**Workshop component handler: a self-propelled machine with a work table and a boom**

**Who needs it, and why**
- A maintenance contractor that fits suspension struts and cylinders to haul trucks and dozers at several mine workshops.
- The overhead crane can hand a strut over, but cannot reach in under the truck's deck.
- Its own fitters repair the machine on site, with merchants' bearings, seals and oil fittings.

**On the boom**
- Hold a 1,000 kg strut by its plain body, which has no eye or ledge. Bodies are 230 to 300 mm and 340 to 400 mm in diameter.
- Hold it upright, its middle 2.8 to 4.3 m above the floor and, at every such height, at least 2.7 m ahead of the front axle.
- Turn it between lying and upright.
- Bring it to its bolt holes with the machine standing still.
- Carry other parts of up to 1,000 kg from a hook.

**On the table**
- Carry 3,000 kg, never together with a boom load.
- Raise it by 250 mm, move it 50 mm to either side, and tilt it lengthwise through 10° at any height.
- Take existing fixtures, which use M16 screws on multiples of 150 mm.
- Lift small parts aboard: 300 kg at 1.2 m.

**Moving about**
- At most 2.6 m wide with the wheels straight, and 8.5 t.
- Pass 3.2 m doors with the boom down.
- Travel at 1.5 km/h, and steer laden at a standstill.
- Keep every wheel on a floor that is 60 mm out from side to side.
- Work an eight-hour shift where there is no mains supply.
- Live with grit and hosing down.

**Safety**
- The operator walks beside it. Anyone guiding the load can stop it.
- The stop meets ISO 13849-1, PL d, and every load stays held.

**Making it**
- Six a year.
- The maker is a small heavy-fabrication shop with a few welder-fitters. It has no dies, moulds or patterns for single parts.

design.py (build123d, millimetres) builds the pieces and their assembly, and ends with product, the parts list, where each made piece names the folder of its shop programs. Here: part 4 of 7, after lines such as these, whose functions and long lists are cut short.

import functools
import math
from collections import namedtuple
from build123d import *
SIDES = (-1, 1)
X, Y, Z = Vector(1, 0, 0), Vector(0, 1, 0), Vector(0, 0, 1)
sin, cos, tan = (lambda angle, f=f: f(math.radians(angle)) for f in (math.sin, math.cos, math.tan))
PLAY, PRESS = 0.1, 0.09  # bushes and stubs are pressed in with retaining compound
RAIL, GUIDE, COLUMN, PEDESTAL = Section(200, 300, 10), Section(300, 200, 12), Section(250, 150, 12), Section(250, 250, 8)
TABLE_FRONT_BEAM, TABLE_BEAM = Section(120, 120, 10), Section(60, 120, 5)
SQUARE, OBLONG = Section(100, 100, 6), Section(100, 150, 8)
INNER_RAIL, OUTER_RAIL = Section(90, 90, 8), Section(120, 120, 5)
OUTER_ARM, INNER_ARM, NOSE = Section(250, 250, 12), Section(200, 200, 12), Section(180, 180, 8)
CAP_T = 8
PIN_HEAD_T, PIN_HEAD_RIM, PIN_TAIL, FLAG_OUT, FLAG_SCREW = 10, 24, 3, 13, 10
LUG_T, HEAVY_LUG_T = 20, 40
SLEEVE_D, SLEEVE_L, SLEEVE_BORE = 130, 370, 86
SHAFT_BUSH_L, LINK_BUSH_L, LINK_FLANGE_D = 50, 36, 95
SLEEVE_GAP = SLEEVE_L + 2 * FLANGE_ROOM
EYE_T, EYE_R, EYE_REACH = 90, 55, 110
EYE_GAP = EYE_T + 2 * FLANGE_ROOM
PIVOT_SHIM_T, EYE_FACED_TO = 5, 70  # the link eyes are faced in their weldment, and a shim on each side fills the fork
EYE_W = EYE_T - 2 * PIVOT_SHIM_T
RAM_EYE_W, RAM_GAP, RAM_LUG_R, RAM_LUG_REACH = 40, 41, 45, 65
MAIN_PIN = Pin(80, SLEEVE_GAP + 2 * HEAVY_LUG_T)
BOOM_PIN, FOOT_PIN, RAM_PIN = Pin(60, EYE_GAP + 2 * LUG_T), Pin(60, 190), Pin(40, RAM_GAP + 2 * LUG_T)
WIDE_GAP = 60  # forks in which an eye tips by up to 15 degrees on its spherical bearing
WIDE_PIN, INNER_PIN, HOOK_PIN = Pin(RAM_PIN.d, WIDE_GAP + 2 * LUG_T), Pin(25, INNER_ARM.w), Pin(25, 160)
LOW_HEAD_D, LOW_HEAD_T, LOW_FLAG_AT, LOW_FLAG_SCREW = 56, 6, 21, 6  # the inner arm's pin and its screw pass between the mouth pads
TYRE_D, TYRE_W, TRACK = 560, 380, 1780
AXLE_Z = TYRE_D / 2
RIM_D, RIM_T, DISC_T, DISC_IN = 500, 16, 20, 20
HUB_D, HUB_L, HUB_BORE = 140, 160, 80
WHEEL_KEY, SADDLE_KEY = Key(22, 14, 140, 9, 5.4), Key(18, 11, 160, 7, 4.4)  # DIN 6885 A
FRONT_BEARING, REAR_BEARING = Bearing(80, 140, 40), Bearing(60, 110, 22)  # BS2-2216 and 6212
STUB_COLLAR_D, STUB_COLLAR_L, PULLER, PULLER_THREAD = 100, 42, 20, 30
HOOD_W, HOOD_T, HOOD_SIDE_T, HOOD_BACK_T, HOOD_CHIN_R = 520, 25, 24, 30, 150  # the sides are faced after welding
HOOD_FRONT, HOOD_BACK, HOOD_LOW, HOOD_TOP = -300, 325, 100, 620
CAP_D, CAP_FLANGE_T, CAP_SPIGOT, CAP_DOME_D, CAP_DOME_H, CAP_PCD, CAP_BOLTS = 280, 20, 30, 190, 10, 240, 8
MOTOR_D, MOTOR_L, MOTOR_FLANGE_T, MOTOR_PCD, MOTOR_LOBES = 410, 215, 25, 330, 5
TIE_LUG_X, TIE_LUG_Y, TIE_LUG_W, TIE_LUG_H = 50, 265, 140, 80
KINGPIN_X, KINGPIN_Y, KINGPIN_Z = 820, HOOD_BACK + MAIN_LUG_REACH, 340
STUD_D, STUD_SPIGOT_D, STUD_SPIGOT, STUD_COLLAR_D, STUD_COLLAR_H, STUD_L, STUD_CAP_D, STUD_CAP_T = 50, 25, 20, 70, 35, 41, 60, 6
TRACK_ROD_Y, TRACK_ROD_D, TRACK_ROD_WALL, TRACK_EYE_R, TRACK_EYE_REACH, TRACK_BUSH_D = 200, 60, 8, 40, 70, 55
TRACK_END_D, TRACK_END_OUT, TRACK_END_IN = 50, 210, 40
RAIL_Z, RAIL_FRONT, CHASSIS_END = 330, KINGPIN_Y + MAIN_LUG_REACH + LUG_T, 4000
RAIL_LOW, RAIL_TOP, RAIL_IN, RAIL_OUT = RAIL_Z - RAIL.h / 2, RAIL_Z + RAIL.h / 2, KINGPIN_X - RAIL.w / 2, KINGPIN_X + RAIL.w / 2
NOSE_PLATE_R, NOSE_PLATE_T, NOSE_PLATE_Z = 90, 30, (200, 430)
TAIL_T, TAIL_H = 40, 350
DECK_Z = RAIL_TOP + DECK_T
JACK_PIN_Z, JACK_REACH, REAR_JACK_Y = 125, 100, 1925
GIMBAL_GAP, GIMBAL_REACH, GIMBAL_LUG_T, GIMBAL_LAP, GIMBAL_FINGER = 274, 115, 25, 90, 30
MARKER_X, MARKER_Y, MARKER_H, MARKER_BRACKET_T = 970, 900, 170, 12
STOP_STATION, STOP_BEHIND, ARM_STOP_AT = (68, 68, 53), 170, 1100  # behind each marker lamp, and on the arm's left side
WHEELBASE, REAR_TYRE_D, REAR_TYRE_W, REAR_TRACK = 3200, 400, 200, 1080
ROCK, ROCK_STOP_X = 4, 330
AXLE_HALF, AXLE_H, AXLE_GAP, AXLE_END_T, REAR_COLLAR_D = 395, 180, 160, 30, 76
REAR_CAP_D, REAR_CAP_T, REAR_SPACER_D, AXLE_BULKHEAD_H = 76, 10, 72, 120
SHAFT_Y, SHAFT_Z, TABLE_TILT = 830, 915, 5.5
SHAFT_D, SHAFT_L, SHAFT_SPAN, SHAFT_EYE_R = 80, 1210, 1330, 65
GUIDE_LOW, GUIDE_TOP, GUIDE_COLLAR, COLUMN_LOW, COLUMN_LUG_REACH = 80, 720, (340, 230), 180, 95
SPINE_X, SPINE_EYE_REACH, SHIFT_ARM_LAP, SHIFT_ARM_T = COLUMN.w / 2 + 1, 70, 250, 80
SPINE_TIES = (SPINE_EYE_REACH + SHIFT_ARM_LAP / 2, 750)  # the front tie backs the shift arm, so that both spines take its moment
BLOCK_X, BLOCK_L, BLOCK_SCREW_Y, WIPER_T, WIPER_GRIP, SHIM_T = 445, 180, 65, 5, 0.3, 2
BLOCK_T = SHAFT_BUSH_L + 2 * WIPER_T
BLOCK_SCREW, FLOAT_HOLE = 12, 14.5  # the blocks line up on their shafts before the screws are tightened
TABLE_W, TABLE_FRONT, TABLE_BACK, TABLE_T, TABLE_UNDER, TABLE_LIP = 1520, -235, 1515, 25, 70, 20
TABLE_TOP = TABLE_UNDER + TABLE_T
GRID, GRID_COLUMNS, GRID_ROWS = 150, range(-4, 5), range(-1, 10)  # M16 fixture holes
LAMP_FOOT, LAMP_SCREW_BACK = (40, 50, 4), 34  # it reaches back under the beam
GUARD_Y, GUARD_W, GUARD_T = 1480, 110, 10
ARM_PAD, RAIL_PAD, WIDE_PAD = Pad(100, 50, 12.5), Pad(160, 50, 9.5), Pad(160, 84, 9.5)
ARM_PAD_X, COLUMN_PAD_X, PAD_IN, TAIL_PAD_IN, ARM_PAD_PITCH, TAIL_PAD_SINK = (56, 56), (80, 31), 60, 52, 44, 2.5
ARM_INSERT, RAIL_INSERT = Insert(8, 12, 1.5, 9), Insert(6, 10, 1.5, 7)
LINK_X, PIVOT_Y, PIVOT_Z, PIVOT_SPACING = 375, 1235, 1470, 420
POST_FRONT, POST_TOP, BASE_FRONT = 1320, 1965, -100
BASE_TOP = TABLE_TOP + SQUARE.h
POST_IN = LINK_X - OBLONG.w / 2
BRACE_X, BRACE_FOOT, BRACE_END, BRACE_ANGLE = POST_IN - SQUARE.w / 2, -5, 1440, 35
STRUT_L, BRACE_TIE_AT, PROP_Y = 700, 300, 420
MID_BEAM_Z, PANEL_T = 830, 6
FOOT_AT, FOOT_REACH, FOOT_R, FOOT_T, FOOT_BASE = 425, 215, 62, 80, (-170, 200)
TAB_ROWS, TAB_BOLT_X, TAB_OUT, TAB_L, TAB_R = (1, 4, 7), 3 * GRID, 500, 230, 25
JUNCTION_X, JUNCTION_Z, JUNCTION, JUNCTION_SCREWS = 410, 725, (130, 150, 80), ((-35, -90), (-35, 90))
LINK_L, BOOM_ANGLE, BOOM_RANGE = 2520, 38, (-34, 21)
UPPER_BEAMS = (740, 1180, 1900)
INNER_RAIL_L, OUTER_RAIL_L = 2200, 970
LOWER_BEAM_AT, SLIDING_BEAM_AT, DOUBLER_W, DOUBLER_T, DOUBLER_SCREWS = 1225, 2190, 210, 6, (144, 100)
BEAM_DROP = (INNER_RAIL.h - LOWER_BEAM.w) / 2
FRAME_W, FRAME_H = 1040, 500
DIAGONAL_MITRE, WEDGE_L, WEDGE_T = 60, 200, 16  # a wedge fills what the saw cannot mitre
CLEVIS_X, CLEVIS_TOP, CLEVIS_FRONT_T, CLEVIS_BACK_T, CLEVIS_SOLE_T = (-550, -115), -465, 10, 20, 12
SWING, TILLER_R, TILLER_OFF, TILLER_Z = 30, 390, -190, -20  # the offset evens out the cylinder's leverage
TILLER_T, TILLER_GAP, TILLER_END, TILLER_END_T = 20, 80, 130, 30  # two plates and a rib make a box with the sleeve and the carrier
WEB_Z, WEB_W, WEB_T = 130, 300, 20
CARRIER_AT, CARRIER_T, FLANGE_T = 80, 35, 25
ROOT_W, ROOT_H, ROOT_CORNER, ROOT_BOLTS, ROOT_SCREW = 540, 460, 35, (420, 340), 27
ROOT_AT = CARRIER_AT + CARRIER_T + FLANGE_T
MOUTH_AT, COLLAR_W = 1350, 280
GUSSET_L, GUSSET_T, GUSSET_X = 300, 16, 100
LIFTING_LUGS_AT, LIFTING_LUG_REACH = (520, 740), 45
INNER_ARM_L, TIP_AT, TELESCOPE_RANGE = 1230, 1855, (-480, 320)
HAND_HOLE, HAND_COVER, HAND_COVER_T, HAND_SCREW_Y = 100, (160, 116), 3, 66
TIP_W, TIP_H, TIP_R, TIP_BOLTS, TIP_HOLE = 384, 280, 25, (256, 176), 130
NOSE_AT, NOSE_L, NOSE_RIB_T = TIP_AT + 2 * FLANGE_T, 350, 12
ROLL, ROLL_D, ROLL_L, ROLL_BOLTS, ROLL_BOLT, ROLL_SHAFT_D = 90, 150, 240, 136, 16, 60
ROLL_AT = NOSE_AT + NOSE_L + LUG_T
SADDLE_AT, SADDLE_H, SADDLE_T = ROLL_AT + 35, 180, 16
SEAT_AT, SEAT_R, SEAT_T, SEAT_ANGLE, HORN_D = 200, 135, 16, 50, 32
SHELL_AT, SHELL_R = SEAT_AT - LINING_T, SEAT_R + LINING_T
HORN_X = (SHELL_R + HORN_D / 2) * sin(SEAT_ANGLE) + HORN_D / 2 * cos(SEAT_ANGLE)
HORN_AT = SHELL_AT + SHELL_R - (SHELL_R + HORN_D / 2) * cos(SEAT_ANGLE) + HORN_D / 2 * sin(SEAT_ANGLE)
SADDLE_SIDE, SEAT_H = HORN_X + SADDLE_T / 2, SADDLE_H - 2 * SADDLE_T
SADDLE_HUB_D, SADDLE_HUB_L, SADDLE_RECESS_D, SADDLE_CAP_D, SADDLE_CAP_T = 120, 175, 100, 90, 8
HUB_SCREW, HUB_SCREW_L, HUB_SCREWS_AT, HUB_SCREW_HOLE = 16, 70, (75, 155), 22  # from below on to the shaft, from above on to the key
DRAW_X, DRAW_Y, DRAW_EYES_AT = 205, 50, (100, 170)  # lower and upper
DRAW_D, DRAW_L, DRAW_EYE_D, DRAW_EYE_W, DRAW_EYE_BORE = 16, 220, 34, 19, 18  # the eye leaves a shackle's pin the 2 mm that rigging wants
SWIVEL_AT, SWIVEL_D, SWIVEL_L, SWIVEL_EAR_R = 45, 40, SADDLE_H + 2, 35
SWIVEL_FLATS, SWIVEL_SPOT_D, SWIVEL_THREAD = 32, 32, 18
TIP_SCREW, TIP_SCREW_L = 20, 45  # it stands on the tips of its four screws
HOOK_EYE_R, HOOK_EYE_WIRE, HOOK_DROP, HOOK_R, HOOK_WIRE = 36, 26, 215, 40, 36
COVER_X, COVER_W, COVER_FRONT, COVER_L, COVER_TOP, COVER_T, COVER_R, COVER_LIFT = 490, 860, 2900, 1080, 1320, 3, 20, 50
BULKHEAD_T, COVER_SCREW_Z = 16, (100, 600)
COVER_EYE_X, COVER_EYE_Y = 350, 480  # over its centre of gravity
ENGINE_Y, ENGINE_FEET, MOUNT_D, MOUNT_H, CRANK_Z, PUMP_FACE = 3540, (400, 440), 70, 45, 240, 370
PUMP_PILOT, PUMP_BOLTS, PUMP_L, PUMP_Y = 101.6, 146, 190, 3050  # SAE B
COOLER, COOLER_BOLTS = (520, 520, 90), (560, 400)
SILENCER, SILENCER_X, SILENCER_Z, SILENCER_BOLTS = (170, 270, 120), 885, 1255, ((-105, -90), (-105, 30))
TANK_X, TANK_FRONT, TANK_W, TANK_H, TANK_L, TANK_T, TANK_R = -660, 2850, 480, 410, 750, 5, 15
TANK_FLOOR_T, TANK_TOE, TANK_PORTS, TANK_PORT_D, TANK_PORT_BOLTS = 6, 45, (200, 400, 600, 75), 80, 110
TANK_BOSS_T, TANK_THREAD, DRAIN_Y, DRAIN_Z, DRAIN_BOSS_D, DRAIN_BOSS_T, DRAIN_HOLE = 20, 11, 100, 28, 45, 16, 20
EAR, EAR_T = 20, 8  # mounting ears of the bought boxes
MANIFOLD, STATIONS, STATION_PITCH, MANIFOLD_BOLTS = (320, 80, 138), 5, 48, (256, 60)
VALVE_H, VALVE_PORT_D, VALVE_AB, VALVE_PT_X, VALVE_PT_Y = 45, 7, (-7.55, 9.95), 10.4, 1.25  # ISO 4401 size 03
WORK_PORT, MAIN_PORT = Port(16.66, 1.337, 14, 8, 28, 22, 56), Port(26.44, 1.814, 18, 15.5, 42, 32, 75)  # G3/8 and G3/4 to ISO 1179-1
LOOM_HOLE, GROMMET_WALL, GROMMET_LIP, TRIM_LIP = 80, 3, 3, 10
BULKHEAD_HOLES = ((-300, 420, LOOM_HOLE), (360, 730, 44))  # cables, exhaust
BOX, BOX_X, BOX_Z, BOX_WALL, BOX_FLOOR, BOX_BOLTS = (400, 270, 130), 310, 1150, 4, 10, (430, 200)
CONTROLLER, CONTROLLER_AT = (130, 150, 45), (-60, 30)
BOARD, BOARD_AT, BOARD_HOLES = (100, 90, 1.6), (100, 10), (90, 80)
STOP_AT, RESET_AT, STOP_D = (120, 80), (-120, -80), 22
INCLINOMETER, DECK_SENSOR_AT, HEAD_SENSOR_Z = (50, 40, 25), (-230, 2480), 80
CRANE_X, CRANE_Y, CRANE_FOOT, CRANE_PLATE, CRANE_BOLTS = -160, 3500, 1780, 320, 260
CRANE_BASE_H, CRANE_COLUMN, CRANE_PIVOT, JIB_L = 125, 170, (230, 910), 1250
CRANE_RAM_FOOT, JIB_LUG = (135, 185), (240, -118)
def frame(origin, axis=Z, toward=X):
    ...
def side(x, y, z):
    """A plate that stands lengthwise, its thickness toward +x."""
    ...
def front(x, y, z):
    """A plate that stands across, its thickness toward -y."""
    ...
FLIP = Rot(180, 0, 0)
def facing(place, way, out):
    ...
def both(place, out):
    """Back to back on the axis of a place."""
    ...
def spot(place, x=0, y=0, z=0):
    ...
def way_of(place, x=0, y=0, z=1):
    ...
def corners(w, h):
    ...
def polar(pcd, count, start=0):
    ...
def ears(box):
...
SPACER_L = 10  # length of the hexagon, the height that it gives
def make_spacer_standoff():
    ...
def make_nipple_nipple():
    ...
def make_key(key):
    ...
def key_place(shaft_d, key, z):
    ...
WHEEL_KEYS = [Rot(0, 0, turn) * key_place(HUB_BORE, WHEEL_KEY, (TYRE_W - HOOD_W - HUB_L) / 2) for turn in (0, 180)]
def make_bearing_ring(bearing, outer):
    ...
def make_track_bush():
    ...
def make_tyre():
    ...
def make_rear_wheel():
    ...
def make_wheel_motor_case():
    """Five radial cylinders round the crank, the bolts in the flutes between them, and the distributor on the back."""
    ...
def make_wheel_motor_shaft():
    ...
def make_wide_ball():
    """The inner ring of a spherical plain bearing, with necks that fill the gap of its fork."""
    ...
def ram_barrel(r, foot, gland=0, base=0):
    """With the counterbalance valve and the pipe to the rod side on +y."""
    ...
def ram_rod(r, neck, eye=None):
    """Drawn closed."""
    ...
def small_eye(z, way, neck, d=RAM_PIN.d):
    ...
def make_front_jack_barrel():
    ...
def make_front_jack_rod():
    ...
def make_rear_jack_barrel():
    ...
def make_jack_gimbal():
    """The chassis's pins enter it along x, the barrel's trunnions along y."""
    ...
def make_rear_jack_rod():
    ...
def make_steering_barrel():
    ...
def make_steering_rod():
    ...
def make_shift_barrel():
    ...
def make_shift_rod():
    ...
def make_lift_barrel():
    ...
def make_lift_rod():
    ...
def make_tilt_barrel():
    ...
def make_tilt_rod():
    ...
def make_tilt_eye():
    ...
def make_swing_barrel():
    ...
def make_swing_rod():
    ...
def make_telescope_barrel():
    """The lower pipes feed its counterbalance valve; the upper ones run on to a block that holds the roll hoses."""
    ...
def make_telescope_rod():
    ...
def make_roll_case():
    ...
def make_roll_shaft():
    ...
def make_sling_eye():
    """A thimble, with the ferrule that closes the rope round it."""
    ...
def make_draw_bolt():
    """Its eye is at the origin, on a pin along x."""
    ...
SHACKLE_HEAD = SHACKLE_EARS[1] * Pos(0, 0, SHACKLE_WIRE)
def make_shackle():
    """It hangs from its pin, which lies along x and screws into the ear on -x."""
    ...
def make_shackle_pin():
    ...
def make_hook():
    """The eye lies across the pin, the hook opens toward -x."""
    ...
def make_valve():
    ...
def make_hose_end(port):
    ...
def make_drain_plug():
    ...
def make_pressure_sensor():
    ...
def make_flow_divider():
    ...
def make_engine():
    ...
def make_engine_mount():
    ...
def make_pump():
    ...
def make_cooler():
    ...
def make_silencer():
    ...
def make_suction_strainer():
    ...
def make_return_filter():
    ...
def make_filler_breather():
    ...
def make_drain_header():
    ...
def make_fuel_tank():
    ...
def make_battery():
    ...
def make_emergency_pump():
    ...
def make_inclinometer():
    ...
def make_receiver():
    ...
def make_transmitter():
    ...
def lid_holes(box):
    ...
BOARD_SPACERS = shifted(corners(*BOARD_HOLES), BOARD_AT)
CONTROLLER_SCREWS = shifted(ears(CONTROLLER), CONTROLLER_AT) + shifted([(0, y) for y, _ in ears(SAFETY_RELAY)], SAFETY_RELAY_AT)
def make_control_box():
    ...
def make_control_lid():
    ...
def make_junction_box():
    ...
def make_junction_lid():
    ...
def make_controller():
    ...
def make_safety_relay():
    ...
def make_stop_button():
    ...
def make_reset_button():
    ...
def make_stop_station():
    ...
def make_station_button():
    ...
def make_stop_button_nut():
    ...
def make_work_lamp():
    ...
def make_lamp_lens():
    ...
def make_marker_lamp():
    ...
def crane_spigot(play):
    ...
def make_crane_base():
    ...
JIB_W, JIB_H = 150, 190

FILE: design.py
def make_crane_column():
    half, top = CRANE_COLUMN / 2, CRANE_PIVOT[1]
    with BuildPart() as part:
        add(crane_spigot(0))
        add(block(CRANE_COLUMN, CRANE_COLUMN, top - 130 - CRANE_BASE_H - 2, 15, (0, 0, CRANE_BASE_H + 2)))
        for y in (JIB_W / 2 + 1 + LUG_T, -JIB_W / 2 - 1):  # cheeks
            with BuildSketch(Plane.XZ.offset(-y)):
                add(outline((-half, top - 480), (half - 20, top - 480), (CRANE_PIVOT[0] + 75, top - 60, 60), (CRANE_PIVOT[0] + 75, top + 80, 50), (-half, top + 80, 70)))
            extrude(amount=LUG_T)
        add(barrel(front(CRANE_PIVOT[0], JIB_W / 2 + 30, top), 50 - PLAY, JIB_W + 60))
        for y in (RAM_GAP / 2 + LUG_T, -RAM_GAP / 2):  # ram lugs
            with BuildSketch(Plane.XZ.offset(-y)):
                with Locations(Location((*CRANE_RAM_FOOT, 0), (0, 0, 180))):
                    add(even_lug(30, CRANE_RAM_FOOT[0] - half + 5, 100))
            extrude(amount=LUG_T)
        add(barrel(front(CRANE_RAM_FOOT[0], RAM_PIN.grip / 2, CRANE_RAM_FOOT[1]), 30 - PLAY, RAM_PIN.grip))
    return part.part


def make_crane_jib():
    with BuildPart() as part:
        with BuildSketch(Plane.XZ):
            add(outline((-70, -70, 50), (450, -JIB_H / 2), (JIB_L - 100, -60), (JIB_L - 100, 60), (450, JIB_H / 2), (-70, 70, 50)))
            Circle(50 / 2, mode=Mode.SUBTRACT)
        extrude(amount=JIB_W / 2, both=True)
        add(block(120, 110, 90, 10, (JIB_L - 60, 0, -45)))  # extension, pinned in
        add(barrel(front(JIB_L - 35, 60, 0), 40, 120), mode=Mode.SUBTRACT)
        for y in (RAM_GAP / 2 + LUG_T, -RAM_GAP / 2):
            with BuildSketch(Plane.XZ.offset(-y)):
                with Locations(Location((*JIB_LUG, 0), (0, 0, 90))):
                    add(even_lug(30, -JIB_LUG[1] - 70, 120))
            extrude(amount=LUG_T)
        add(barrel(front(JIB_LUG[0], RAM_PIN.grip / 2, JIB_LUG[1]), 30 - PLAY, RAM_PIN.grip))
    return part.part


def make_crane_barrel():
    return ram_barrel(CRANE_RAM, small_eye(0, 1, CRANE_RAM.neck, 30))


def make_crane_rod():
    return ram_rod(CRANE_RAM, 35, small_eye(CRANE_RAM.closed, -1, 35, 30))


# ---------------------------------------------------------------- assembly

if __name__ == "__main__":
    def at(places, piece):
        return [place * piece for place in places]

    def pinned(pivots, pin, way=1):
        """Where the heads of the pins lie."""
        return [facing(pivot, way, pin.grip / 2) for pivot in pivots]

    def flag_screws(heads, pin):
        return at([head * Pos(pin.d / 2 + FLAG_OUT, 0, PIN_HEAD_T) for head in heads], make_bolt(FLAG_SCREW, 20))

    def nipples(heads):
        return at([head * Pos(0, 0, PIN_HEAD_T) for head in heads], make_nipple_nipple())

    def inside(faces, section):
        return [face * Pos(0, 0, -section.wall) * FLIP for face in faces]

    def lugs(pivots, gap):
        return [place for pivot in pivots for place in both(pivot, gap / 2)]

    def ear_screws(units):
        return [screw for place, box in units for screw in on(place, ears(box), EAR_T)]

    main_pins = pinned(SLEEVES, MAIN_PIN)
    boom_pins = pinned([*TOWER_PIVOTS, *HEAD_PIVOTS, LIFT_EYE], BOOM_PIN)
    foot_pins = pinned([LIFT_RAM.place * frame((0, 0, 0), X, Z)], FOOT_PIN)
    ram_pins = pinned([*JACK_FEET, *SHIFT_PINS, *TILT_FEET, *TILT_EYES, TELESCOPE_PINS[0]], RAM_PIN)
    swing_pins, jack_pins = pinned(SWING_RAM_PINS, WIDE_PIN), pinned([REAR_JACK_PIN], WIDE_PIN)
    steering_pins = pinned(STEER_PINS, WIDE_PIN)
    inner_pins = pinned(TELESCOPE_PINS[1:], INNER_PIN, -1)
    gimbal_pins = both(GIMBAL, GIMBAL_GAP / 2 + GIMBAL_LUG_T)
    hook_pins = pinned([HOOK_PIVOT], HOOK_PIN)
    sleeves = [*KINGPINS, ROCKER * Rot(0, 0, 90), SWING_PIN]
    guide, column = Pos(0, SHAFT_Y, GUIDE_LOW), Pos(0, SHAFT_Y, COLUMN_LOW)
    column_lugs = both(frame((0, SHAFT_Y, SHAFT_Z), X, -Z), COLUMN.w / 2 - HEAVY_LUG_T)
    front_shaft, rear_shaft = side(0, SHAFT_Y, SHAFT_Z), TABLE * side(0, SHAFT_SPAN, 0)
    spines = [TABLE * side(x, 0, 0) for x in (-SPINE_X - SHAFT_BUSH_L, SPINE_X)]
    rear_eyes = [spine * Pos(SHAFT_SPAN, 0) * Rot(0, 0, 180) for spine in spines]
    blocks = [place * Pos(0, 0, -BLOCK_T / 2) for place in BLOCKS]
    block_screws = [block * screw for block in blocks for screw in BLOCK_SCREWS]
    shaft_nipples = [spine * SPINE_NIPPLE for spine in spines] + [block * BLOCK_NIPPLE for block in blocks]
    inner_rails, outer_rails = ([LOWER * Pos(s * LINK_X, 0, z) for s in SIDES] for z in (EYE_REACH, RAIL_MOUTH))
    outer_arm, inner_arm = ARM * Pos(0, 0, ROOT_AT), ARM * Pos(0, 0, INNER_TAIL)
    guide_faces, mouth_faces = [guide * face for face in GUIDE_PADS], [outer_arm * face for face in MOUTH_PADS]
    tail_faces = [column * face for face in COLUMN_PADS] + [inner_arm * face for face in TAIL_PADS]
    front_bearings = [wheel * Pos(0, 0, TYRE_W / 2 + STUB_COLLAR_L) for wheel in WHEELS]
    rear_bearings = [wheel * Pos(0, 0, z) for wheel in REAR_WHEELS for z in (-REAR_TYRE_W / 2, REAR_TYRE_W / 2 - REAR_BEARING.w)]
    axle_ends = [wheel * Pos(0, 0, AXLE_HALF - REAR_TRACK / 2) for wheel in REAR_WHEELS]
    track_eyes = [frame(end - Z * RAM_EYE_W / 2, Z, X * -s) for s, end in zip(SIDES, (TRACK_L, TRACK_R))]
    roll_case = ARM * Pos(0, 0, ROLL_AT)
    doublers = [LOWER * frame((s * DOUBLER_X, -INNER_RAIL.h / 2, LOWER_BEAM_AT), -Y, X) for s in SIDES]
    sliding_beam = LOWER * frame((OUTER_RAIL.w / 2 - LINK_X, -BEAM_DROP, SLIDING_BEAM_AT), X, Y)
    draw_holes = [SADDLE * Pos(s * DRAW_X, y, SWIVEL_AT) for s, y, _ in DRAW_PLACES]
    nose_hole, saddle_hub = ARM * Pos(0, 0, NOSE_AT) * NOSE_HOLE_PLACE, SADDLE * Rot(0, 0, 90)
    hub_screw_tips = ((ROLL_SHAFT_D - PLAY / 2) / 2, ROLL_SHAFT_D / 2 - SADDLE_KEY.in_shaft + SADDLE_KEY.h)
    knobs = [knob for place, opening in COVER_LIDS for knob in on(place, knob_holes(opening), COVER_T)]
    cover_eyes = on(COVER, [(s * COVER_EYE_X, COVER_EYE_Y) for s in SIDES], COVER_H)
    post_y, base_z = POST_FRONT + OBLONG.h / 2, TABLE_TOP + SQUARE.h / 2
    tabs = [TABLE * frame((s * POST_IN, GRID * (row + 0.5), TABLE_TOP), Z, X * s) for s in SIDES for row in TAB_ROWS]
    brace_end_z = BASE_TOP + (BRACE_END - BRACE_FOOT) * tan(BRACE_ANGLE)
    lid, junction_lid = CONTROL_BOX * Pos(0, 0, BOX[2]), JUNCTION_BOX * Pos(0, 0, JUNCTION[2])
    silencer = front(SILENCER_X, COVER_FRONT, SILENCER_Z)

    assembly = Compound(children=[
        *at([front(s * KINGPIN_X, CHASSIS_END - TAIL_T, RAIL_Z) for s in SIDES], make_side_rail()),  # Side rail
        *at([side(-RAIL_IN, y + RAIL.w / 2, RAIL_Z) for y in (SHAFT_Y + JACK_REACH, REAR_JACK_Y + GIMBAL_REACH)], make_cross_member()),  # Cross member
        *at([front(s * KINGPIN_X, RAIL_FRONT, RAIL_Z) for s in SIDES], make_rail_cap()),  # Rail cap
        *at([frame((s * KINGPIN_X, KINGPIN_Y, z), Z, Y) for s in SIDES for z in NOSE_PLATE_Z], make_nose_plate()),  # Nose plate
        front(0, CHASSIS_END, RAIL_TOP) * make_tail_plate(),  # Tail plate-1
        Pos(0, 0, RAIL_TOP) * make_deck(),  # Deck-1
        *at(both(ROCKER, SLEEVE_GAP / 2), make_axle_bulkhead()),  # Axle bulkhead
        *at(both(ROCKER, SLEEVE_GAP / 2), make_main_lug()),  # Axle lug
        *at([side(x, WHEELBASE, RAIL_TOP) for x in (-ROCK_STOP_X, ROCK_STOP_X - LUG_T)], make_rock_stop()),  # Rock stop
        *at([foot * Pos(0, 0, z) for foot in JACK_FEET for z in (-RAM_PIN.grip / 2, RAM_GAP / 2)], make_jack_lug()),  # Jack lug
        *at([GIMBAL * Pos(0, 0, z) for z in (-GIMBAL_GAP / 2 - GIMBAL_LUG_T, GIMBAL_GAP / 2)], make_gimbal_lug()),  # Gimbal lug
        guide * make_guide_sleeve(),  # Guide sleeve-1
        Pos(0, SHAFT_Y, GUIDE_TOP - FLANGE_T) * make_guide_collar(),  # Guide collar-1
        *at([STEER_PINS[0] * Pos(0, 0, z) for z in (-WIDE_PIN.grip / 2, WIDE_GAP / 2)], make_steering_shelf()),  # Steering shelf
        *at([frame((s * MARKER_X, MARKER_Y, RAIL_TOP + MARKER_BRACKET_T * (s > 0)), Z * -s, X * -s) for s in SIDES], make_marker_bracket()),  # Marker bracket
        Pos(CRANE_X, CRANE_Y, DECK_Z) * make_crane_pedestal(),  # Crane pedestal-1
        CRANE_BASE * Pos(0, 0, -FLANGE_T) * make_crane_plate(),  # Crane plate-1
        BULKHEAD * Pos(0, 0, -BULKHEAD_T) * make_front_bulkhead(),  # Front bulkhead-1
        BULKHEAD * Pos(0, 0, -COVER_L) * make_rear_bulkhead(),  # Rear bulkhead-1

        *at(sleeves[:3], make_pivot_sleeve()),  # Pivot sleeve
        SWING_PIN * make_pivot_sleeve(),  # Swing sleeve-1
        *at(lugs(SLEEVES, SLEEVE_L), make_sleeve_bush()),  # Sleeve bush
        *at([sleeve * SLEEVE_NIPPLE for sleeve in sleeves], make_nipple_nipple()),  # Sleeve nipple
        *at(lugs(KINGPINS, SLEEVE_GAP), make_main_lug()),  # Main lug
        *at(lugs([SWING_PIN], SLEEVE_GAP), make_main_lug()),  # Swing lug
        *at(main_pins, make_main_pin()),  # Main pin
        *flag_screws(main_pins, MAIN_PIN),  # Main pin screw

        *at([side(s * (TRACK - HOOD_W + HOOD_SIDE_T) / 2 - HOOD_SIDE_T / 2, 0, AXLE_Z) for s in SIDES], make_hood_motor_plate()),  # Hood motor plate
        *at([side(s * (TRACK + HOOD_W - HOOD_SIDE_T) / 2 - HOOD_SIDE_T / 2, 0, AXLE_Z) for s in SIDES], make_hood_outer_plate()),  # Hood outer plate
        *at([front(s * TRACK / 2, HOOD_BACK, (HOOD_LOW + HOOD_TOP - HOOD_T) / 2) for s in SIDES], make_hood_back()),  # Hood back
        *at([Pos(s * TRACK / 2, 0, HOOD_TOP - HOOD_T) for s in SIDES], make_hood_top()),  # Hood top
        *at([frame((s * (TRACK / 2 + TIE_LUG_X), TIE_LUG_Y + s * LUG_T / 2, HOOD_TOP), Y * -s, X * s) for s in SIDES], make_tie_lug()),  # Tie lug
        *at([STEER_PINS[1] * Pos(0, 0, z) for z in (-WIDE_PIN.grip / 2, WIDE_GAP / 2)], make_steering_lug()),  # Steering lug
        *at(WHEELS, make_wheel_rim()),  # Wheel rim
        *at(WHEELS, make_tyre()),  # Tyre
        *at(lugs(WHEELS, TYRE_W - 2 * (DISC_IN + DISC_T)), make_wheel_disc()),  # Wheel disc
        *at(lugs(WHEELS, TYRE_W - 2 * HUB_L), make_wheel_hub()),  # Wheel hub
        *at([wheel * Pos(0, 0, TYRE_W / 2) for wheel in WHEELS], make_wheel_stub()),  # Wheel stub

        *at(front_bearings, make_bearing_ring(FRONT_BEARING, False)),  # Front bearing inner ring
        *at(front_bearings, make_bearing_ring(FRONT_BEARING, True)),  # Front bearing outer ring
        *at(BEARING_CAPS, make_bearing_cap()),  # Bearing cap
        *at([bolt for cap in BEARING_CAPS for bolt in on(cap, polar(CAP_PCD, CAP_BOLTS), CAP_FLANGE_T)], make_bolt(16, 40)),  # Bearing cap bolt
        *at(MOTORS, make_wheel_motor_case()),  # Wheel motor case
        *at(MOTORS, make_wheel_motor_shaft()),  # Wheel motor shaft
        *at([motor * key for motor in MOTORS for key in WHEEL_KEYS], make_key(WHEEL_KEY)),  # Wheel key
        *at([bolt for motor in MOTORS for bolt in on(motor, polar(MOTOR_PCD, MOTOR_LOBES), MOTOR_FLANGE_T)], make_cap_screw(16, 45)),  # Wheel motor screw

        *at(STUDS, make_steering_stud()),  # Steering stud
        *at([stud * Pos(0, 0, STUD_COLLAR_H + STUD_L) for stud in STUDS], make_stud_cap()),  # Stud cap
        *at([stud * Pos(0, 0, STUD_COLLAR_H + STUD_L + STUD_CAP_T) for stud in STUDS], make_bolt(12, 25)),  # Stud bolt
        side(TRACK_L.X + TRACK_EYE_REACH + TRACK_END_OUT, TRACK_L.Y, TRACK_L.Z) * make_track_rod(),  # Track rod-1
        *at([eye * side(TRACK_EYE_REACH, 0, RAM_EYE_W / 2) for eye in track_eyes], make_track_rod_end()),  # Track rod end
        *at(track_eyes, make_track_eye()),  # Track eye
        *at(track_eyes, make_track_bush()),  # Track bush
        STEER_RAM.place * make_steering_barrel(),  # Steering barrel-1
        rod_place(STEER_RAM) * make_steering_rod(),  # Steering rod-1
        *at(STEER_PINS, make_wide_ball()),  # Steering ball
        *at(steering_pins, make_swing_pin()),  # Steering pin
        *flag_screws(steering_pins, WIDE_PIN),  # Steering pin screw
        *nipples(steering_pins),  # Steering pin nipple

        *at(both(ROCKER, AXLE_GAP / 2), make_axle_plate()),  # Axle plate
        *at(axle_ends, make_axle_end()),  # Axle end
        *at([end * Pos(0, 0, AXLE_END_T) for end in axle_ends], make_rear_stub()),  # Rear stub
        *at(rear_bearings, make_bearing_ring(REAR_BEARING, False)),  # Rear bearing inner ring
        *at(rear_bearings, make_bearing_ring(REAR_BEARING, True)),  # Rear bearing outer ring
        *at(REAR_WHEELS, make_rear_wheel()),  # Rear wheel
        *at([wheel * Pos(0, 0, -REAR_SPACER_L / 2) for wheel in REAR_WHEELS], make_rear_spacer()),  # Rear spacer
        *at([wheel * Pos(0, 0, REAR_TYRE_W / 2) for wheel in REAR_WHEELS], make_rear_cap()),  # Rear cap
        *at([wheel * Pos(0, 0, REAR_TYRE_W / 2 + REAR_CAP_T) for wheel in REAR_WHEELS], make_bolt(16, 40)),  # Rear cap bolt

        column * make_guide_column(),  # Guide column-1
        Pos(0, SHAFT_Y, SHAFT_Z - COLUMN_LUG_REACH - LUG_T) * make_column_cap(),  # Column cap-1
        *at(column_lugs, make_column_lug()),  # Column lug
        *at(inside(guide_faces, GUIDE) + inside(mouth_faces, OUTER_ARM), make_mouth_pad()),  # Mouth pad
        *at(inside(pad_screws(guide_faces), GUIDE) + inside(pad_screws(mouth_faces), OUTER_ARM), make_insert(ARM_INSERT)),  # Mouth pad insert
        *at(pad_screws(guide_faces + mouth_faces), make_bolt(ARM_INSERT.screw, 20)),  # Mouth pad screw
        *at(tail_faces, make_tail_pad()),  # Tail pad
        *at([screw for face in tail_faces for screw in on(face, ARM_PAD_SCREWS, ARM_PAD.t - TAIL_PAD_SINK)], make_countersunk_screw(10, 20)),  # Tail pad screw
        *at([jack.place for jack in FRONT_JACKS], make_front_jack_barrel()),  # Front jack barrel
        *at(map(rod_place, FRONT_JACKS), make_front_jack_rod()),  # Front jack rod
        REAR_JACK.place * make_rear_jack_barrel(),  # Rear jack barrel-1
        rod_place(REAR_JACK) * make_rear_jack_rod(),  # Rear jack rod-1
        REAR_JACK.place * Rot(0, 0, 90) * make_jack_gimbal(),  # Jack gimbal-1
        *at(gimbal_pins, make_ram_pin()),  # Gimbal pin
        *flag_screws(gimbal_pins, RAM_PIN),  # Gimbal pin screw
        *nipples(gimbal_pins),  # Gimbal pin nipple
        REAR_JACK_PIN * make_wide_ball(),  # Jack top ball-1
        *at(jack_pins, make_swing_pin()),  # Jack pin
        *flag_screws(jack_pins, WIDE_PIN),  # Jack pin screw
        *nipples(jack_pins),  # Jack pin nipple
        front_shaft * make_front_shaft(),  # Front shaft-1
        rear_shaft * make_rear_shaft(),  # Rear shaft-1
        *at([front_shaft * dimple for dimple in FRONT_DIMPLES] + [rear_shaft * dimple for dimple in REAR_DIMPLES], make_set_screw()),  # Shaft set screw
        *at(spines, make_cradle_spine()),  # Cradle spine
        *at(spines, make_cradle_front_eye()),  # Cradle front eye
        *at(rear_eyes, make_cradle_rear_eye()),  # Cradle rear eye
        *at([TABLE * side(-SPINE_X, y, 0) for y in SPINE_TIES], make_cradle_tie()),  # Cradle tie
        *at([REAR_JACK_PIN * Pos(0, 0, z) for z in (-WIDE_PIN.grip / 2, WIDE_GAP / 2)], make_cradle_web()),  # Cradle web
        TABLE * side(SPINE_X + SHAFT_BUSH_L, 0, 0) * make_shift_arm(),  # Shift arm-1
        *at(blocks, make_table_block()),  # Table block
        *at([spine * Rot(0, 0, 90) for spine in spines] + [block * Pos(0, 0, WIPER_T) for block in blocks], make_shaft_bush()),  # Shaft bush
        *at(lugs(BLOCKS, SHAFT_BUSH_L), make_shaft_wiper()),  # Shaft wiper
        *at(shaft_nipples, make_nipple_nipple()),  # Shaft nipple
        *at([TABLE * Pos(s * BLOCK_X, y, BLOCK_REACH) for y in (0, SHAFT_SPAN) for s in SIDES], make_block_shim()),  # Block shim
        *at(lugs(SHIFT_PINS[:1], RAM_GAP), make_ram_lug()),  # Cradle lug
        *at(lugs([*TILT_FEET, *TILT_EYES, TELESCOPE_PINS[0]], RAM_GAP), make_ram_lug()),  # Ram lug
        *at(ram_pins, make_ram_pin()),  # Ram pin
        *flag_screws(ram_pins, RAM_PIN),  # Ram pin screw
        *nipples(ram_pins),  # Ram pin nipple
        SHIFT_RAM.place * make_shift_barrel(),  # Shift barrel-1
        rod_place(SHIFT_RAM) * make_shift_rod(),  # Shift rod-1

        TABLE * Pos(0, 0, TABLE_UNDER) * make_table_top(),  # Table top-1
        TABLE * side(TABLE_BEAM.w - BEAM_OUT, BEAM_FRONT + TABLE_FRONT_BEAM.w / 2, BEAM_Z) * make_table_front_beam(),  # Table front beam-1
        TABLE * side(TABLE_BEAM.w - BEAM_OUT, BEAM_FRONT + SIDE_BEAM_L + CAP_T - TABLE_BEAM.w / 2, BEAM_Z) * make_table_rear_beam(),  # Table rear beam-1
        *at([TABLE * front(s * (BEAM_OUT - TABLE_BEAM.w / 2), BEAM_FRONT + CAP_T + SIDE_BEAM_L, BEAM_Z) for s in SIDES], make_table_side_beam()),  # Table side beam
        *at([TABLE * front(s * (BEAM_OUT - TABLE_BEAM.w / 2), BEAM_FRONT + CAP_T + y, BEAM_Z) for y in (0, SIDE_BEAM_L + CAP_T) for s in SIDES], make_table_beam_cap()),  # Table beam cap
        *at([TABLE * front(s * BLOCK_X, (SHAFT_SPAN + RIB_L) / 2, BEAM_Z) for s in SIDES], make_table_rib()),  # Table rib
        *at(both(SHIFT_PINS[1], RAM_GAP / 2), make_shift_lug()),  # Shift lug
        TABLE * front(BEAM_OUT, GUARD_Y, BEAM_Z) * make_cable_guard(),  # Cable guard-1
        *at(block_screws, make_washer(BLOCK_SCREW)),  # Table washer
        *at([screw * Pos(0, 0, WASHERS[BLOCK_SCREW][2]) for screw in block_screws], make_cap_screw(BLOCK_SCREW, 160)),  # Table screw
        LAMP * make_work_lamp(),  # Work lamp-1
        LAMP * make_lamp_lens(),  # Work lamp lens-1
        LAMP * front(0, -LAMP_FOOT[2], -LAMP_SCREW_BACK) * make_cap_screw(8, 16),  # Work lamp screw-1

        TABLE * side(-POST_IN, BASE_FRONT + SQUARE.w / 2, base_z) * make_base_front(),  # Base front-1
        *at([TABLE * front(x, POST_FRONT, base_z) for x in (-BRACE_X, 0, BRACE_X)], make_base_rail()),  # Base rail
        TABLE * frame((-LINK_X - OBLONG.w / 2, post_y, base_z), X, Z) * make_base_rear(),  # Base rear-1
        *at([*(TABLE * frame((s * POST_IN, BASE_FRONT + SQUARE.w / 2, base_z), X * s, Z) for s in SIDES), brace_place(0) * Pos(0, 0, STRUT_L)], make_square_cap()),  # Square cap
        *at([TABLE * frame((s * (LINK_X + OBLONG.w / 2), post_y, base_z), X * s, Z) for s in SIDES] + [TABLE * Pos(s * LINK_X, post_y, POST_TOP) for s in SIDES], make_oblong_cap()),  # Oblong cap
        *at([TABLE * Pos(-LINK_X, post_y, BASE_TOP) * Rot(0, 0, 180), TABLE * Pos(LINK_X, post_y, BASE_TOP)], make_tower_post()),  # Tower post
        TABLE * side(-POST_IN, POST_FRONT + OBLONG.w / 2, MID_BEAM_Z) * make_mid_beam(),  # Mid beam-1
        TABLE * side(-POST_IN, POST_FRONT + OBLONG.h - SQUARE.w / 2, POST_TOP - SQUARE.h / 2) * make_top_beam(),  # Top beam-1
        TABLE * front(0, POST_FRONT + (OBLONG.w + PANEL_T) / 2, (BASE_TOP + MID_BEAM_Z - OBLONG.h / 2) / 2) * make_tower_panel(),  # Tower panel-1
        *at([brace_place(s * BRACE_X) for s in SIDES], make_brace()),  # Brace
        *at([TABLE * frame((s * BRACE_X, BRACE_END, brace_end_z), Y, X) for s in SIDES], make_brace_cap()),  # Brace cap
        brace_place(0) * make_centre_strut(),  # Centre strut-1
        *at([brace_place(0) * frame((0, s * SQUARE.h / 2, BRACE_TIE_AT), Y * s, X) for s in SIDES], make_brace_tie()),  # Brace tie
        TABLE * frame((0, PROP_Y, BASE_TOP), Z, Y) * make_strut_prop(),  # Strut prop-1
        LIFT_FOOT * Pos(0, 0, -FOOT_T / 2) * make_lift_foot(),  # Lift foot-1
        LIFT_FOOT * Pos(0, 0, -EYE_T / 2) * make_foot_boss(),  # Foot boss-1
        *at(lugs(TOWER_PIVOTS, EYE_GAP), make_tower_cheek()),  # Tower cheek
        *at(tabs, make_tower_tab()),  # Tower tab
        *at([tab * front(0, y, LUG_T) for tab in tabs for y in (GUSSET_T - TAB_L / 2, TAB_L / 2)], make_tab_gusset()),  # Tab gusset
        *at([TABLE * Pos(s * TAB_BOLT_X, GRID * (row + k), TABLE_TOP + LUG_T) for s in SIDES for row in TAB_ROWS for k in (0, 1)], make_bolt(16, 40)),  # Tower bolt

        *at([eye * Pos(0, 0, -EYE_T / 2) for eye in LINK_EYES], make_link_eye()),  # Link eye
        *at(lugs(LINK_EYES, EYE_W) + lugs([LIFT_FOOT], EYE_T), make_link_bush()),  # Link bush
        *at(lugs([*TOWER_PIVOTS, *HEAD_PIVOTS], EYE_GAP - 2 * PIVOT_SHIM_T), make_pivot_shim()),  # Pivot shim
        *at([UPPER * Pos(s * LINK_X, 0, EYE_REACH + CAP_T) for s in SIDES], make_upper_rail()),  # Upper rail
        *at([UPPER * Pos(s * LINK_X, 0, z) for z in (EYE_REACH, LINK_L - EYE_REACH - CAP_T) for s in SIDES], make_upper_rail_cap()),  # Upper rail cap
        *at([UPPER * frame((-POST_IN, 0, z), X, -Z) for z in UPPER_BEAMS[::2]], make_upper_beam()),  # Upper beam
        UPPER * frame((-POST_IN, 0, UPPER_BEAMS[1]), X, -Z) * make_sensor_beam(),  # Sensor beam-1
        *at(lugs([LIFT_EYE], EYE_GAP), make_head_lug()),  # Lift lug
        *at(inner_rails, make_inner_rail()),  # Inner rail
        LOWER * frame((INNER_RAIL.w / 2 - LINK_X, -BEAM_DROP, LOWER_BEAM_AT), X, Y) * make_lower_beam(),  # Lower beam-1
        *at(doublers, make_doubler()),  # Doubler
        *at([screw for place in doublers for screw in on(place, corners(*DOUBLER_SCREWS), DOUBLER_T)], make_button_screw(8, 16)),  # Doubler screw
        *at([rail * face for rail in inner_rails for face in PUCKS], make_rail_puck()),  # Rail puck
        *at(outer_rails, make_outer_rail()),  # Outer rail
        *at([rail * Pos(0, 0, OUTER_RAIL_L) for rail in outer_rails], make_outer_rail_cap()),  # Outer rail cap
        sliding_beam * make_sliding_beam(),  # Sliding beam-1
        *at(inside([rail * WIDE_PAD_FACE for rail in outer_rails], OUTER_RAIL), make_wide_rail_pad()),  # Wide rail pad
        *at(inside([rail * face for rail in outer_rails for face in RAIL_PAD_FACES], OUTER_RAIL), make_rail_pad()),  # Rail pad
        *at(inside([rail * screw for rail in outer_rails for screw in RAIL_SCREWS], OUTER_RAIL), make_insert(RAIL_INSERT)),  # Rail pad insert
        *at([rail * screw for rail in outer_rails for screw in RAIL_SCREWS], make_button_screw(RAIL_INSERT.screw, 12)),  # Rail pad screw
        *at([r.place for r in TILT_RAMS], make_tilt_barrel()),  # Tilt barrel
        *at(map(rod_place, TILT_RAMS), make_tilt_rod()),  # Tilt rod
        *at(map(rod_place, TILT_RAMS), make_tilt_eye()),  # Tilt eye
        LIFT_RAM.place * make_lift_barrel(),  # Lift barrel-1
        rod_place(LIFT_RAM) * make_lift_rod(),  # Lift rod-1
        *at(boom_pins, make_boom_pin()),  # Boom pin
        *flag_screws(boom_pins, BOOM_PIN),  # Boom pin screw
        *at(foot_pins, make_foot_pin()),  # Foot pin
        *flag_screws(foot_pins, FOOT_PIN),  # Foot pin screw
        *nipples(boom_pins + foot_pins),  # Pin nipple

        *at([HEAD * side(-FRAME_IN, 0, s * BAR_Z) for s in SIDES], make_frame_bar()),  # Frame bar
        HEAD * Pos(FRAME_IN + SQUARE.w / 2, 0, CAP_T - FRAME_H / 2) * make_frame_post(),  # Frame post-1
        HEAD * Pos(-FRAME_IN - SQUARE.w / 2, 0, OUTRIGGER_LOW) * make_outrigger_post(),  # Outrigger post-1
        *at([facing(HEAD * Pos(s * (FRAME_IN + SQUARE.w / 2), 0), way, FRAME_H / 2 - CAP_T) for s, way in ((-1, 1), (1, 1), (1, -1))], make_frame_cap()),  # Frame cap
        DIAGONAL * make_frame_diagonal(),  # Frame diagonal-1
        frame(spot(DIAGONAL, z=DIAGONAL_L) + Z * WEDGE_T, -Z, X) * make_diagonal_wedge(),  # Diagonal wedge-1
        HEAD * front(0, -SQUARE.w / 2, 0) * make_outrigger_front(),  # Outrigger front-1
        HEAD * front(0, SQUARE.w / 2 + CLEVIS_BACK_T, 0) * make_outrigger_back(),  # Outrigger back-1
        HEAD * frame((CLEVIS_X[0], (CLEVIS_BACK_T - CLEVIS_FRONT_T) / 2, diagonal_edge(CLEVIS_X[0], -1)), way_of(DIAGONAL, -1, 0, 0), way_of(DIAGONAL)) * make_outrigger_sole(),  # Outrigger sole-1
        *at(lugs(HEAD_PIVOTS[2:], EYE_GAP), make_head_lug()),  # Head lug
        *at([frame(spot(pivot, z=-(EYE_GAP + LUG_T) / 2) - X * LUG_T / 2, X, -Y) for pivot in HEAD_PIVOTS[:2]], make_head_ear()),  # Head ear
        *at([frame(spot(pivot, z=(EYE_GAP + LUG_T) / 2) - X * LUG_T / 2, X, -Y) for pivot in HEAD_PIVOTS[:2]], make_head_bracket()),  # Head bracket
        ARM * Pos(0, 0, CARRIER_AT) * make_carrier_plate(),  # Carrier plate-1
        SWING_PIN * Pos(0, 0, WEB_Z - WEB_T / 2) * make_yoke_web(),  # Yoke web-1
        *at([SWING_PIN * Pos(0, 0, TILLER_Z + z) for z in (-TILLER_GAP / 2 - TILLER_T, TILLER_GAP / 2)], make_tiller()),  # Tiller
        SWING_PIN * front(0, TILLER_OFF + WEB_T / 2, TILLER_Z) * make_tiller_rib(),  # Tiller rib-1
        SWING_PIN * frame((TILLER_L, TILLER_OFF, TILLER_Z), X, Y) * make_tiller_end(),  # Tiller end-1
        SWING_RAM.place * make_swing_barrel(),  # Swing barrel-1
        rod_place(SWING_RAM) * make_swing_rod(),  # Swing rod-1
        *at(SWING_RAM_PINS, make_wide_ball()),  # Swing ball
        *at(lugs(SWING_RAM_PINS, WIDE_GAP), make_ram_lug()),  # Swing fork
        *at(swing_pins, make_swing_pin()),  # Swing pin
        *flag_screws(swing_pins, WIDE_PIN),  # Swing pin screw
        *nipples(swing_pins),  # Swing pin nipple

        ARM * Pos(0, 0, ROOT_AT - FLANGE_T) * make_root_flange(),  # Root flange-1
        outer_arm * make_outer_arm(),  # Outer arm-1
        ARM * Pos(0, 0, MOUTH_AT - FLANGE_T) * make_mouth_collar(),  # Mouth collar-1
        *at([outer_arm * frame((x + s * GUSSET_T / 2, s * OUTER_ARM.h / 2, 0), X * -s, Z) for s in SIDES for x in (-GUSSET_X, 0, GUSSET_X)], make_root_gusset()),  # Root gusset

        *at([ARM * frame((s * GUSSET_X - GUSSET_T / 2, OUTER_ARM.h / 2 + LIFTING_LUG_REACH, z), X, -Y) for z in LIFTING_LUGS_AT for s in SIDES], make_lifting_lug()),  # Lifting lug
        *at(on(ARM, corners(*ROOT_BOLTS), ROOT_AT), make_washer(ROOT_SCREW)),  # Root washer
        *at(on(ARM, corners(*ROOT_BOLTS), ROOT_AT + WASHERS[ROOT_SCREW][2]), make_cap_screw(ROOT_SCREW, 60)),  # Root screw
        inner_arm * make_inner_arm(),  # Inner arm-1
        ARM * Pos(0, 0, TIP_AT) * make_tip_flange(),  # Tip flange-1
        TELESCOPE_RAM.place * make_telescope_barrel(),  # Telescope barrel-1
        rod_place(TELESCOPE_RAM) * make_telescope_rod(),  # Telescope rod-1
        outer_arm * HAND_HOLE_PLACE * make_hand_cover(),  # Hand cover-1
        *at(on(outer_arm * HAND_HOLE_PLACE, HAND_SCREWS, HAND_COVER_T), make_button_screw(8, 12)),  # Hand cover screw
        *at(inner_pins, make_inner_arm_pin()),  # Inner arm pin
        inner_pins[0] * Pos(LOW_FLAG_AT, 0, LOW_HEAD_T) * make_button_screw(LOW_FLAG_SCREW, 16),  # Inner arm pin screw-1
        ARM * Pos(0, 0, NOSE_AT - FLANGE_T) * make_nose_flange(),  # Nose flange-1
        ARM * Pos(0, 0, NOSE_AT) * make_nose_box(),  # Nose box-1
        *at([ARM * frame((s * NOSE.w / 2, -s * NOSE_RIB_T / 2, NOSE_AT), Y * s, Z) for s in SIDES], make_nose_rib()),  # Nose rib
        ARM * frame((-NOSE_RIB_T / 2, -NOSE.h / 2, NOSE_AT), X, Z) * make_nose_keel(),  # Nose keel-1
        nose_hole * make_nose_cover(),  # Nose cover-1
        *at(on(nose_hole, NOSE_COVER_SCREWS, HAND_COVER_T), make_button_screw(8, 10)),  # Nose cover screw
        ARM * Pos(0, 0, NOSE_AT + NOSE_L) * make_nose_end(),  # Nose end-1
        *at(on(ARM, corners(*TIP_BOLTS), NOSE_AT), make_cap_screw(TIP_SCREW, TIP_SCREW_L)),  # Nose screw
        roll_case * make_roll_case(),  # Roll actuator case-1
        roll_case * make_roll_shaft(),  # Roll actuator shaft-1
        *at(on(roll_case, corners(ROLL_BOLTS, ROLL_BOLTS), LUG_T), make_bolt(ROLL_BOLT, 40)),  # Roll actuator bolt
        saddle_hub * key_place(ROLL_SHAFT_D, SADDLE_KEY, SADDLE_HUB_L / 2) * make_key(SADDLE_KEY),  # Saddle key-1
        SADDLE * make_saddle_back(),  # Saddle back-1
        saddle_hub * make_saddle_hub(),  # Saddle hub-1
        *at([saddle_hub * hole * Pos(0, 0, tip + HUB_SCREW_L - SADDLE_HUB_D / 2) for hole, tip in zip(HUB_SCREW_HOLES, hub_screw_tips)], make_bolt(HUB_SCREW, HUB_SCREW_L)),  # Hub screw
        SADDLE * Pos(0, 0, SHELL_AT) * make_saddle_seat(),  # Saddle seat-1
        SADDLE * Pos(0, 0, SEAT_AT) * make_saddle_lining(),  # Saddle lining-1
        SADDLE * front(0, SADDLE_T - SADDLE_H / 2, 0) * make_saddle_plate(),  # Saddle plate-1
        SADDLE * front(0, SADDLE_H / 2, 0) * make_saddle_top_plate(),  # Saddle top plate-1
        *at([SADDLE * frame((x, 0, 0), -X, Z) for x in (SADDLE_T - SADDLE_SIDE, SADDLE_SIDE)], make_saddle_cheek()),  # Saddle cheek
        *at([SADDLE * frame((s * HORN_X, 0, HORN_AT), Y, X) for s in SIDES], make_saddle_horn()),  # Saddle horn
        SADDLE * Pos(0, 0, SADDLE_HUB_L) * make_saddle_cap(),  # Saddle cap-1
        SADDLE * Pos(0, 0, SADDLE_HUB_L + SADDLE_CAP_T) * make_bolt(20, 40),  # Saddle bolt-1
        *at(SWIVELS, make_swivel_bar()),  # Swivel bar
        *at(lugs(SWIVELS, SWIVEL_L), make_stud_cap()),  # Swivel cap
        *at(lugs(SWIVELS, SWIVEL_L + 2 * STUD_CAP_T), make_bolt(12, 20)),  # Swivel bolt
        *at([SADDLE * Pos(s * DRAW_X, y, eye_at) for s, y, eye_at in DRAW_PLACES], make_draw_bolt()),  # Draw bolt
        *at([facing(hole, -1, SWIVEL_FLATS / 2) for hole in draw_holes], make_washer(DRAW_D)),  # Draw washer
        *at([facing(hole, -1, SWIVEL_FLATS / 2 + WASHERS[DRAW_D][2]) for hole in draw_holes], make_long_nut()),  # Draw nut
        *at([facing(hole, 1, SWIVEL_FLATS / 2) for hole in draw_holes], make_nut(DRAW_D)),  # Draw lock nut
        *at(SHACKLES, make_shackle()),  # Shackle
        *at([shackle * SHACKLE_HEAD for shackle in SHACKLES], make_shackle_pin()),  # Shackle pin
        *at(SLING_EYES, make_sling_eye()),  # Sling eye

        STAND * make_hook_base(),  # Hook base-1
        *at(on(STAND, corners(*TIP_BOLTS), FLANGE_T), make_cap_screw(TIP_SCREW, TIP_SCREW_L)),  # Hook screw
        *at(on(STAND, corners(*TIP_BOLTS), -NUTS[TIP_SCREW]), make_nut(TIP_SCREW)),  # Hook nut
        *at([HOOK_PIVOT * Pos(0, 0, z) for z in (-HOOK_PIN.grip / 2, HOOK_PIN.grip / 2 - LUG_T)], make_hook_cheek()),  # Hook cheek
        *at([STAND * frame((s * HOOK_PIN.grip / 2, -s * NOSE_RIB_T / 2, FLANGE_T), Y * s, Z) for s in SIDES], make_hook_rib()),  # Hook rib
        *at(hook_pins, make_hook_pin()),  # Hook pin
        *flag_screws(hook_pins, HOOK_PIN),  # Hook pin screw
        Pos(HOOK_PIVOT.position - Z * (HOOK_EYE_R - HOOK_EYE_WIRE / 2 - HOOK_PIN.d / 2)) * make_hook(),  # Hook-1

        *at(on(ENGINE, corners(*ENGINE_FEET)), make_engine_mount()),  # Engine mount
        ENGINE * make_engine(),  # Engine-1
        *at(on(ENGINE, corners(*ENGINE_FEET), MOUNT_H + 12), make_bolt(12, 25)),  # Engine bolt
        PUMP * make_pump(),  # Pump-1
        *at(on(PUMP, [(0, s * PUMP_BOLTS / 2) for s in SIDES], 15), make_cap_screw(12, 35)),  # Pump screw
        COOLER_PLACE * make_cooler(),  # Cooler-1
        *at(on(COOLER_PLACE, corners(*COOLER_BOLTS), EAR_T), make_bolt(8, 20)),  # Cooler bolt
        silencer * make_silencer(),  # Silencer-1
        *at(on(silencer, SILENCER_BOLTS, EAR_T), make_bolt(8, 20)),  # Silencer bolt
        COVER * Pos(0, -COVER_LIP, 0) * make_engine_cover(),  # Engine cover-1
        *at([COVER * frame((s * COVER_W / 2, y, z), X * s, Y) for s, y, z in COVER_SCREWS], make_button_screw(8, 20)),  # Cover screw
        side(COVER_X - COVER_W / 2, COVER_FRONT - COVER_LIP, DECK_Z + COVER_LIFT) * make_edge_trim(),  # Cover grommet-1
        COVER_LIDS[0][0] * make_cover_door(),  # Cover door-1
        COVER_LIDS[1][0] * make_cover_hatch(),  # Cover hatch-1
        *at(knobs, make_star_knob()),  # Cover knob
        *at([facing(knob, -1, 2 * COVER_T) for knob in knobs], make_weld_nut()),  # Knob nut
        *at([*cover_eyes, sliding_beam * BEAM_EYE_HOLE], make_eye_bolt()),  # Eye bolt
        *at([facing(eye, -1, COVER_T) for eye in cover_eyes], make_nut(EYE_BOLT_D)),  # Eye nut
        BULKHEAD * Pos(*BULKHEAD_HOLES[0][:2], -BULKHEAD_T) * make_grommet(LOOM_HOLE, BULKHEAD_T),  # Bulkhead grommet-1
        RADIOS[0][0] * make_receiver(),  # Radio receiver-1
        RADIOS[1][0] * make_transmitter(),  # Radio transmitter-1
        *at(ear_screws(RADIOS), make_bolt(8, 20)),  # Radio bolt
        *at([screw * Pos(0, 0, -EAR_T - COVER_T) * FLIP for screw in ear_screws(RADIOS)], make_nut(8)),  # Radio nut
        TANK * Pos(0, 0, -TANK_FLOOR_T) * make_tank_floor(),  # Tank floor-1
        TANK * make_tank_shell(),  # Tank shell-1
        *at([TANK * front(0, y, 0) for y in (2 * TANK_T, TANK_L - TANK_T)], make_tank_end()),  # Tank end
        *at([top * Pos(0, 0, -TANK_BOSS_T) for top in TANK_TOPS], make_tank_boss()),  # Tank boss
        DRAIN * make_drain_boss(),  # Drain boss-1
        DRAIN * Pos(0, 0, DRAIN_BOSS_T) * make_drain_plug(),  # Drain plug-1
        *at(on(TANK, TANK_BOLTS), make_bolt(12, 20)),  # Tank bolt
        TANK_TOPS[0] * make_suction_strainer(),  # Suction strainer-1
        TANK_TOPS[1] * make_return_filter(),  # Return filter-1
        TANK_TOPS[2] * make_filler_breather(),  # Filler breather-1
        TANK_TOPS[3] * make_drain_header(),  # Drain header-1
        *at([screw for top in TANK_TOPS for screw in on(top, TANK_TOP_SCREWS, EAR_T)], make_cap_screw(8, 16)),  # Tank top screw
        DECK_UNITS[0][0] * make_fuel_tank(),  # Fuel tank-1
        DECK_UNITS[1][0] * make_battery(),  # Battery-1
        DECK_UNITS[2][0] * make_emergency_pump(),  # Emergency pump-1
        *at([DECK_UNITS[3][0], BOOM_SENSOR, HEAD_SENSOR], make_inclinometer()),  # Inclinometer
        DIVIDERS[0] * make_flow_divider(),  # Flow divider-1
        DIVIDERS[1] * make_flow_divider(),  # Jack tee block-1
        *at(STOP_STATIONS, make_stop_station()),  # Stop station
        *at([station * Pos(0, 0, STOP_STATION[2]) for station in STOP_STATIONS], make_station_button()),  # Station button
        *at(ear_screws([*DECK_UNITS, (BOOM_SENSOR, INCLINOMETER), (HEAD_SENSOR, INCLINOMETER), *((station, STOP_STATION) for station in STOP_STATIONS)]), make_cap_screw(8, 16)),  # Ear screw
        *at([Pos(s * MARKER_X, MARKER_Y, RAIL_TOP + MARKER_BRACKET_T) for s in SIDES], make_marker_lamp()),  # Marker lamp

        *at(MANIFOLDS, make_manifold()),  # Manifold
        *at([screw for place in MANIFOLDS for screw in on(place, corners(*MANIFOLD_BOLTS), MANIFOLD[2])], make_cap_screw(8, 150)),  # Manifold screw
        *at([place * Pos(x, 0, MANIFOLD[2]) for place in MANIFOLDS for x in STATION_X], make_valve()),  # Valve
        *at([place * screw * Pos(0, 0, VALVE_H) for place in MANIFOLDS for screw in valve_screw_places()], make_cap_screw(5, 55)),  # Valve screw
        *at([place * port for place in MANIFOLDS for port in WORK_PORTS], make_hose_end(WORK_PORT)),  # Hose end
        *at([MANIFOLDS[0] * port for port in END_PORTS] + [MANIFOLDS[1] * port for port in END_PORTS[2:]], make_hose_end(MAIN_PORT)),  # Main hose end
        MANIFOLDS[1] * END_PORTS[0] * make_pressure_sensor(),  # Pressure sensor-1
        MANIFOLDS[1] * END_PORTS[1] * make_pressure_sensor(),  # Temperature sensor-1
        CONTROL_BOX * make_control_box(),  # Control box-1
        *at(on(CONTROL_BOX, corners(*BOX_BOLTS), EAR_T), make_cap_screw(8, 20)),  # Control box screw
        CONTROL_BOX * Pos(*CONTROLLER_AT, BOX_FLOOR) * make_controller(),  # Controller-1
        CONTROL_BOX * RELAY_PLACE * make_safety_relay(),  # Safety relay-1
        *at(on(CONTROL_BOX, CONTROLLER_SCREWS, BOX_FLOOR + EAR_T), make_cap_screw(8, 16)),  # Controller screw
        *at(on(CONTROL_BOX, BOARD_SPACERS, BOX_FLOOR), make_spacer_standoff()),  # Board spacer
        CONTROL_BOX * Pos(*BOARD_AT, BOX_FLOOR + SPACER_L) * make_stop_board(),  # Stop board-1
        *at(on(CONTROL_BOX, BOARD_SPACERS, BOX_FLOOR + SPACER_L + BOARD[2]), make_board_screw()),  # Board screw
        lid * make_control_lid(),  # Control lid-1
        lid * Pos(*STOP_AT, BOX_WALL) * make_stop_button(),  # Stop button-1
        lid * Pos(*RESET_AT, BOX_WALL) * make_reset_button(),  # Reset button-1
        *at([place * FLIP for place in on(lid, (STOP_AT, RESET_AT))], make_stop_button_nut()),  # Stop button nut
        JUNCTION_BOX * make_junction_box(),  # Junction box-1
        *at(on(JUNCTION_BOX, JUNCTION_SCREWS, EAR_T), make_cap_screw(8, 16)),  # Junction box screw
        junction_lid * make_junction_lid(),  # Junction lid-1
        *at(on(lid, lid_holes(BOX), BOX_WALL) + on(junction_lid, lid_holes(JUNCTION), BOX_WALL), make_cap_screw(6, 16)),  # Lid screw

        CRANE_BASE * make_crane_base(),  # Crane base-1
        *at(on(CRANE_BASE, corners(CRANE_BOLTS, CRANE_BOLTS), LUG_T), make_bolt(20, 40)),  # Crane bolt
        CRANE * make_crane_column(),  # Crane column-1
        JIB * make_crane_jib(),  # Crane jib-1
        CRANE_RAM.place * make_crane_barrel(),  # Crane barrel-1
        rod_place(CRANE_RAM) * make_crane_rod(),  # Crane rod-1
    ])

    # ------------------------------------------------------------ pieces

    BLUE, WHITE, RED, ORANGE, YELLOW = "#14246e paint", "#f2f2f0 paint", "#d81e0e paint", "#ff6a14 paint", "#f0cc14 paint"
    S355, PIN_STEEL, BRONZE, ACETAL = "structural steel S355", "alloy steel 42CrMo4", "phosphor bronze", "acetal (POM)"

    def made(material, finish, *names, folder=None):
        return {name: {"folder": folder or name.lower().replace(" ", "_"), "material": material, "finish": finish} for name in names}

    def standard(size, *names, finish="zinc steel"):
        return {name: {"bought": size, "finish": finish} for name in names}

    def unit(sold_as, **parts):
        """parts: (finish, kilograms, threads) of each piece of the unit."""
        return {name.replace("_", " "): {"bought": sold_as, "material": "steel", "finish": finish, "grams": round(1000 * kg, 1), **({"threads": threads} if threads else {})} for name, (finish, kg, *threads) in parts.items()}

    def of(material, pieces):
        return {name: {**piece, "material": material} for name, piece in pieces.items()}
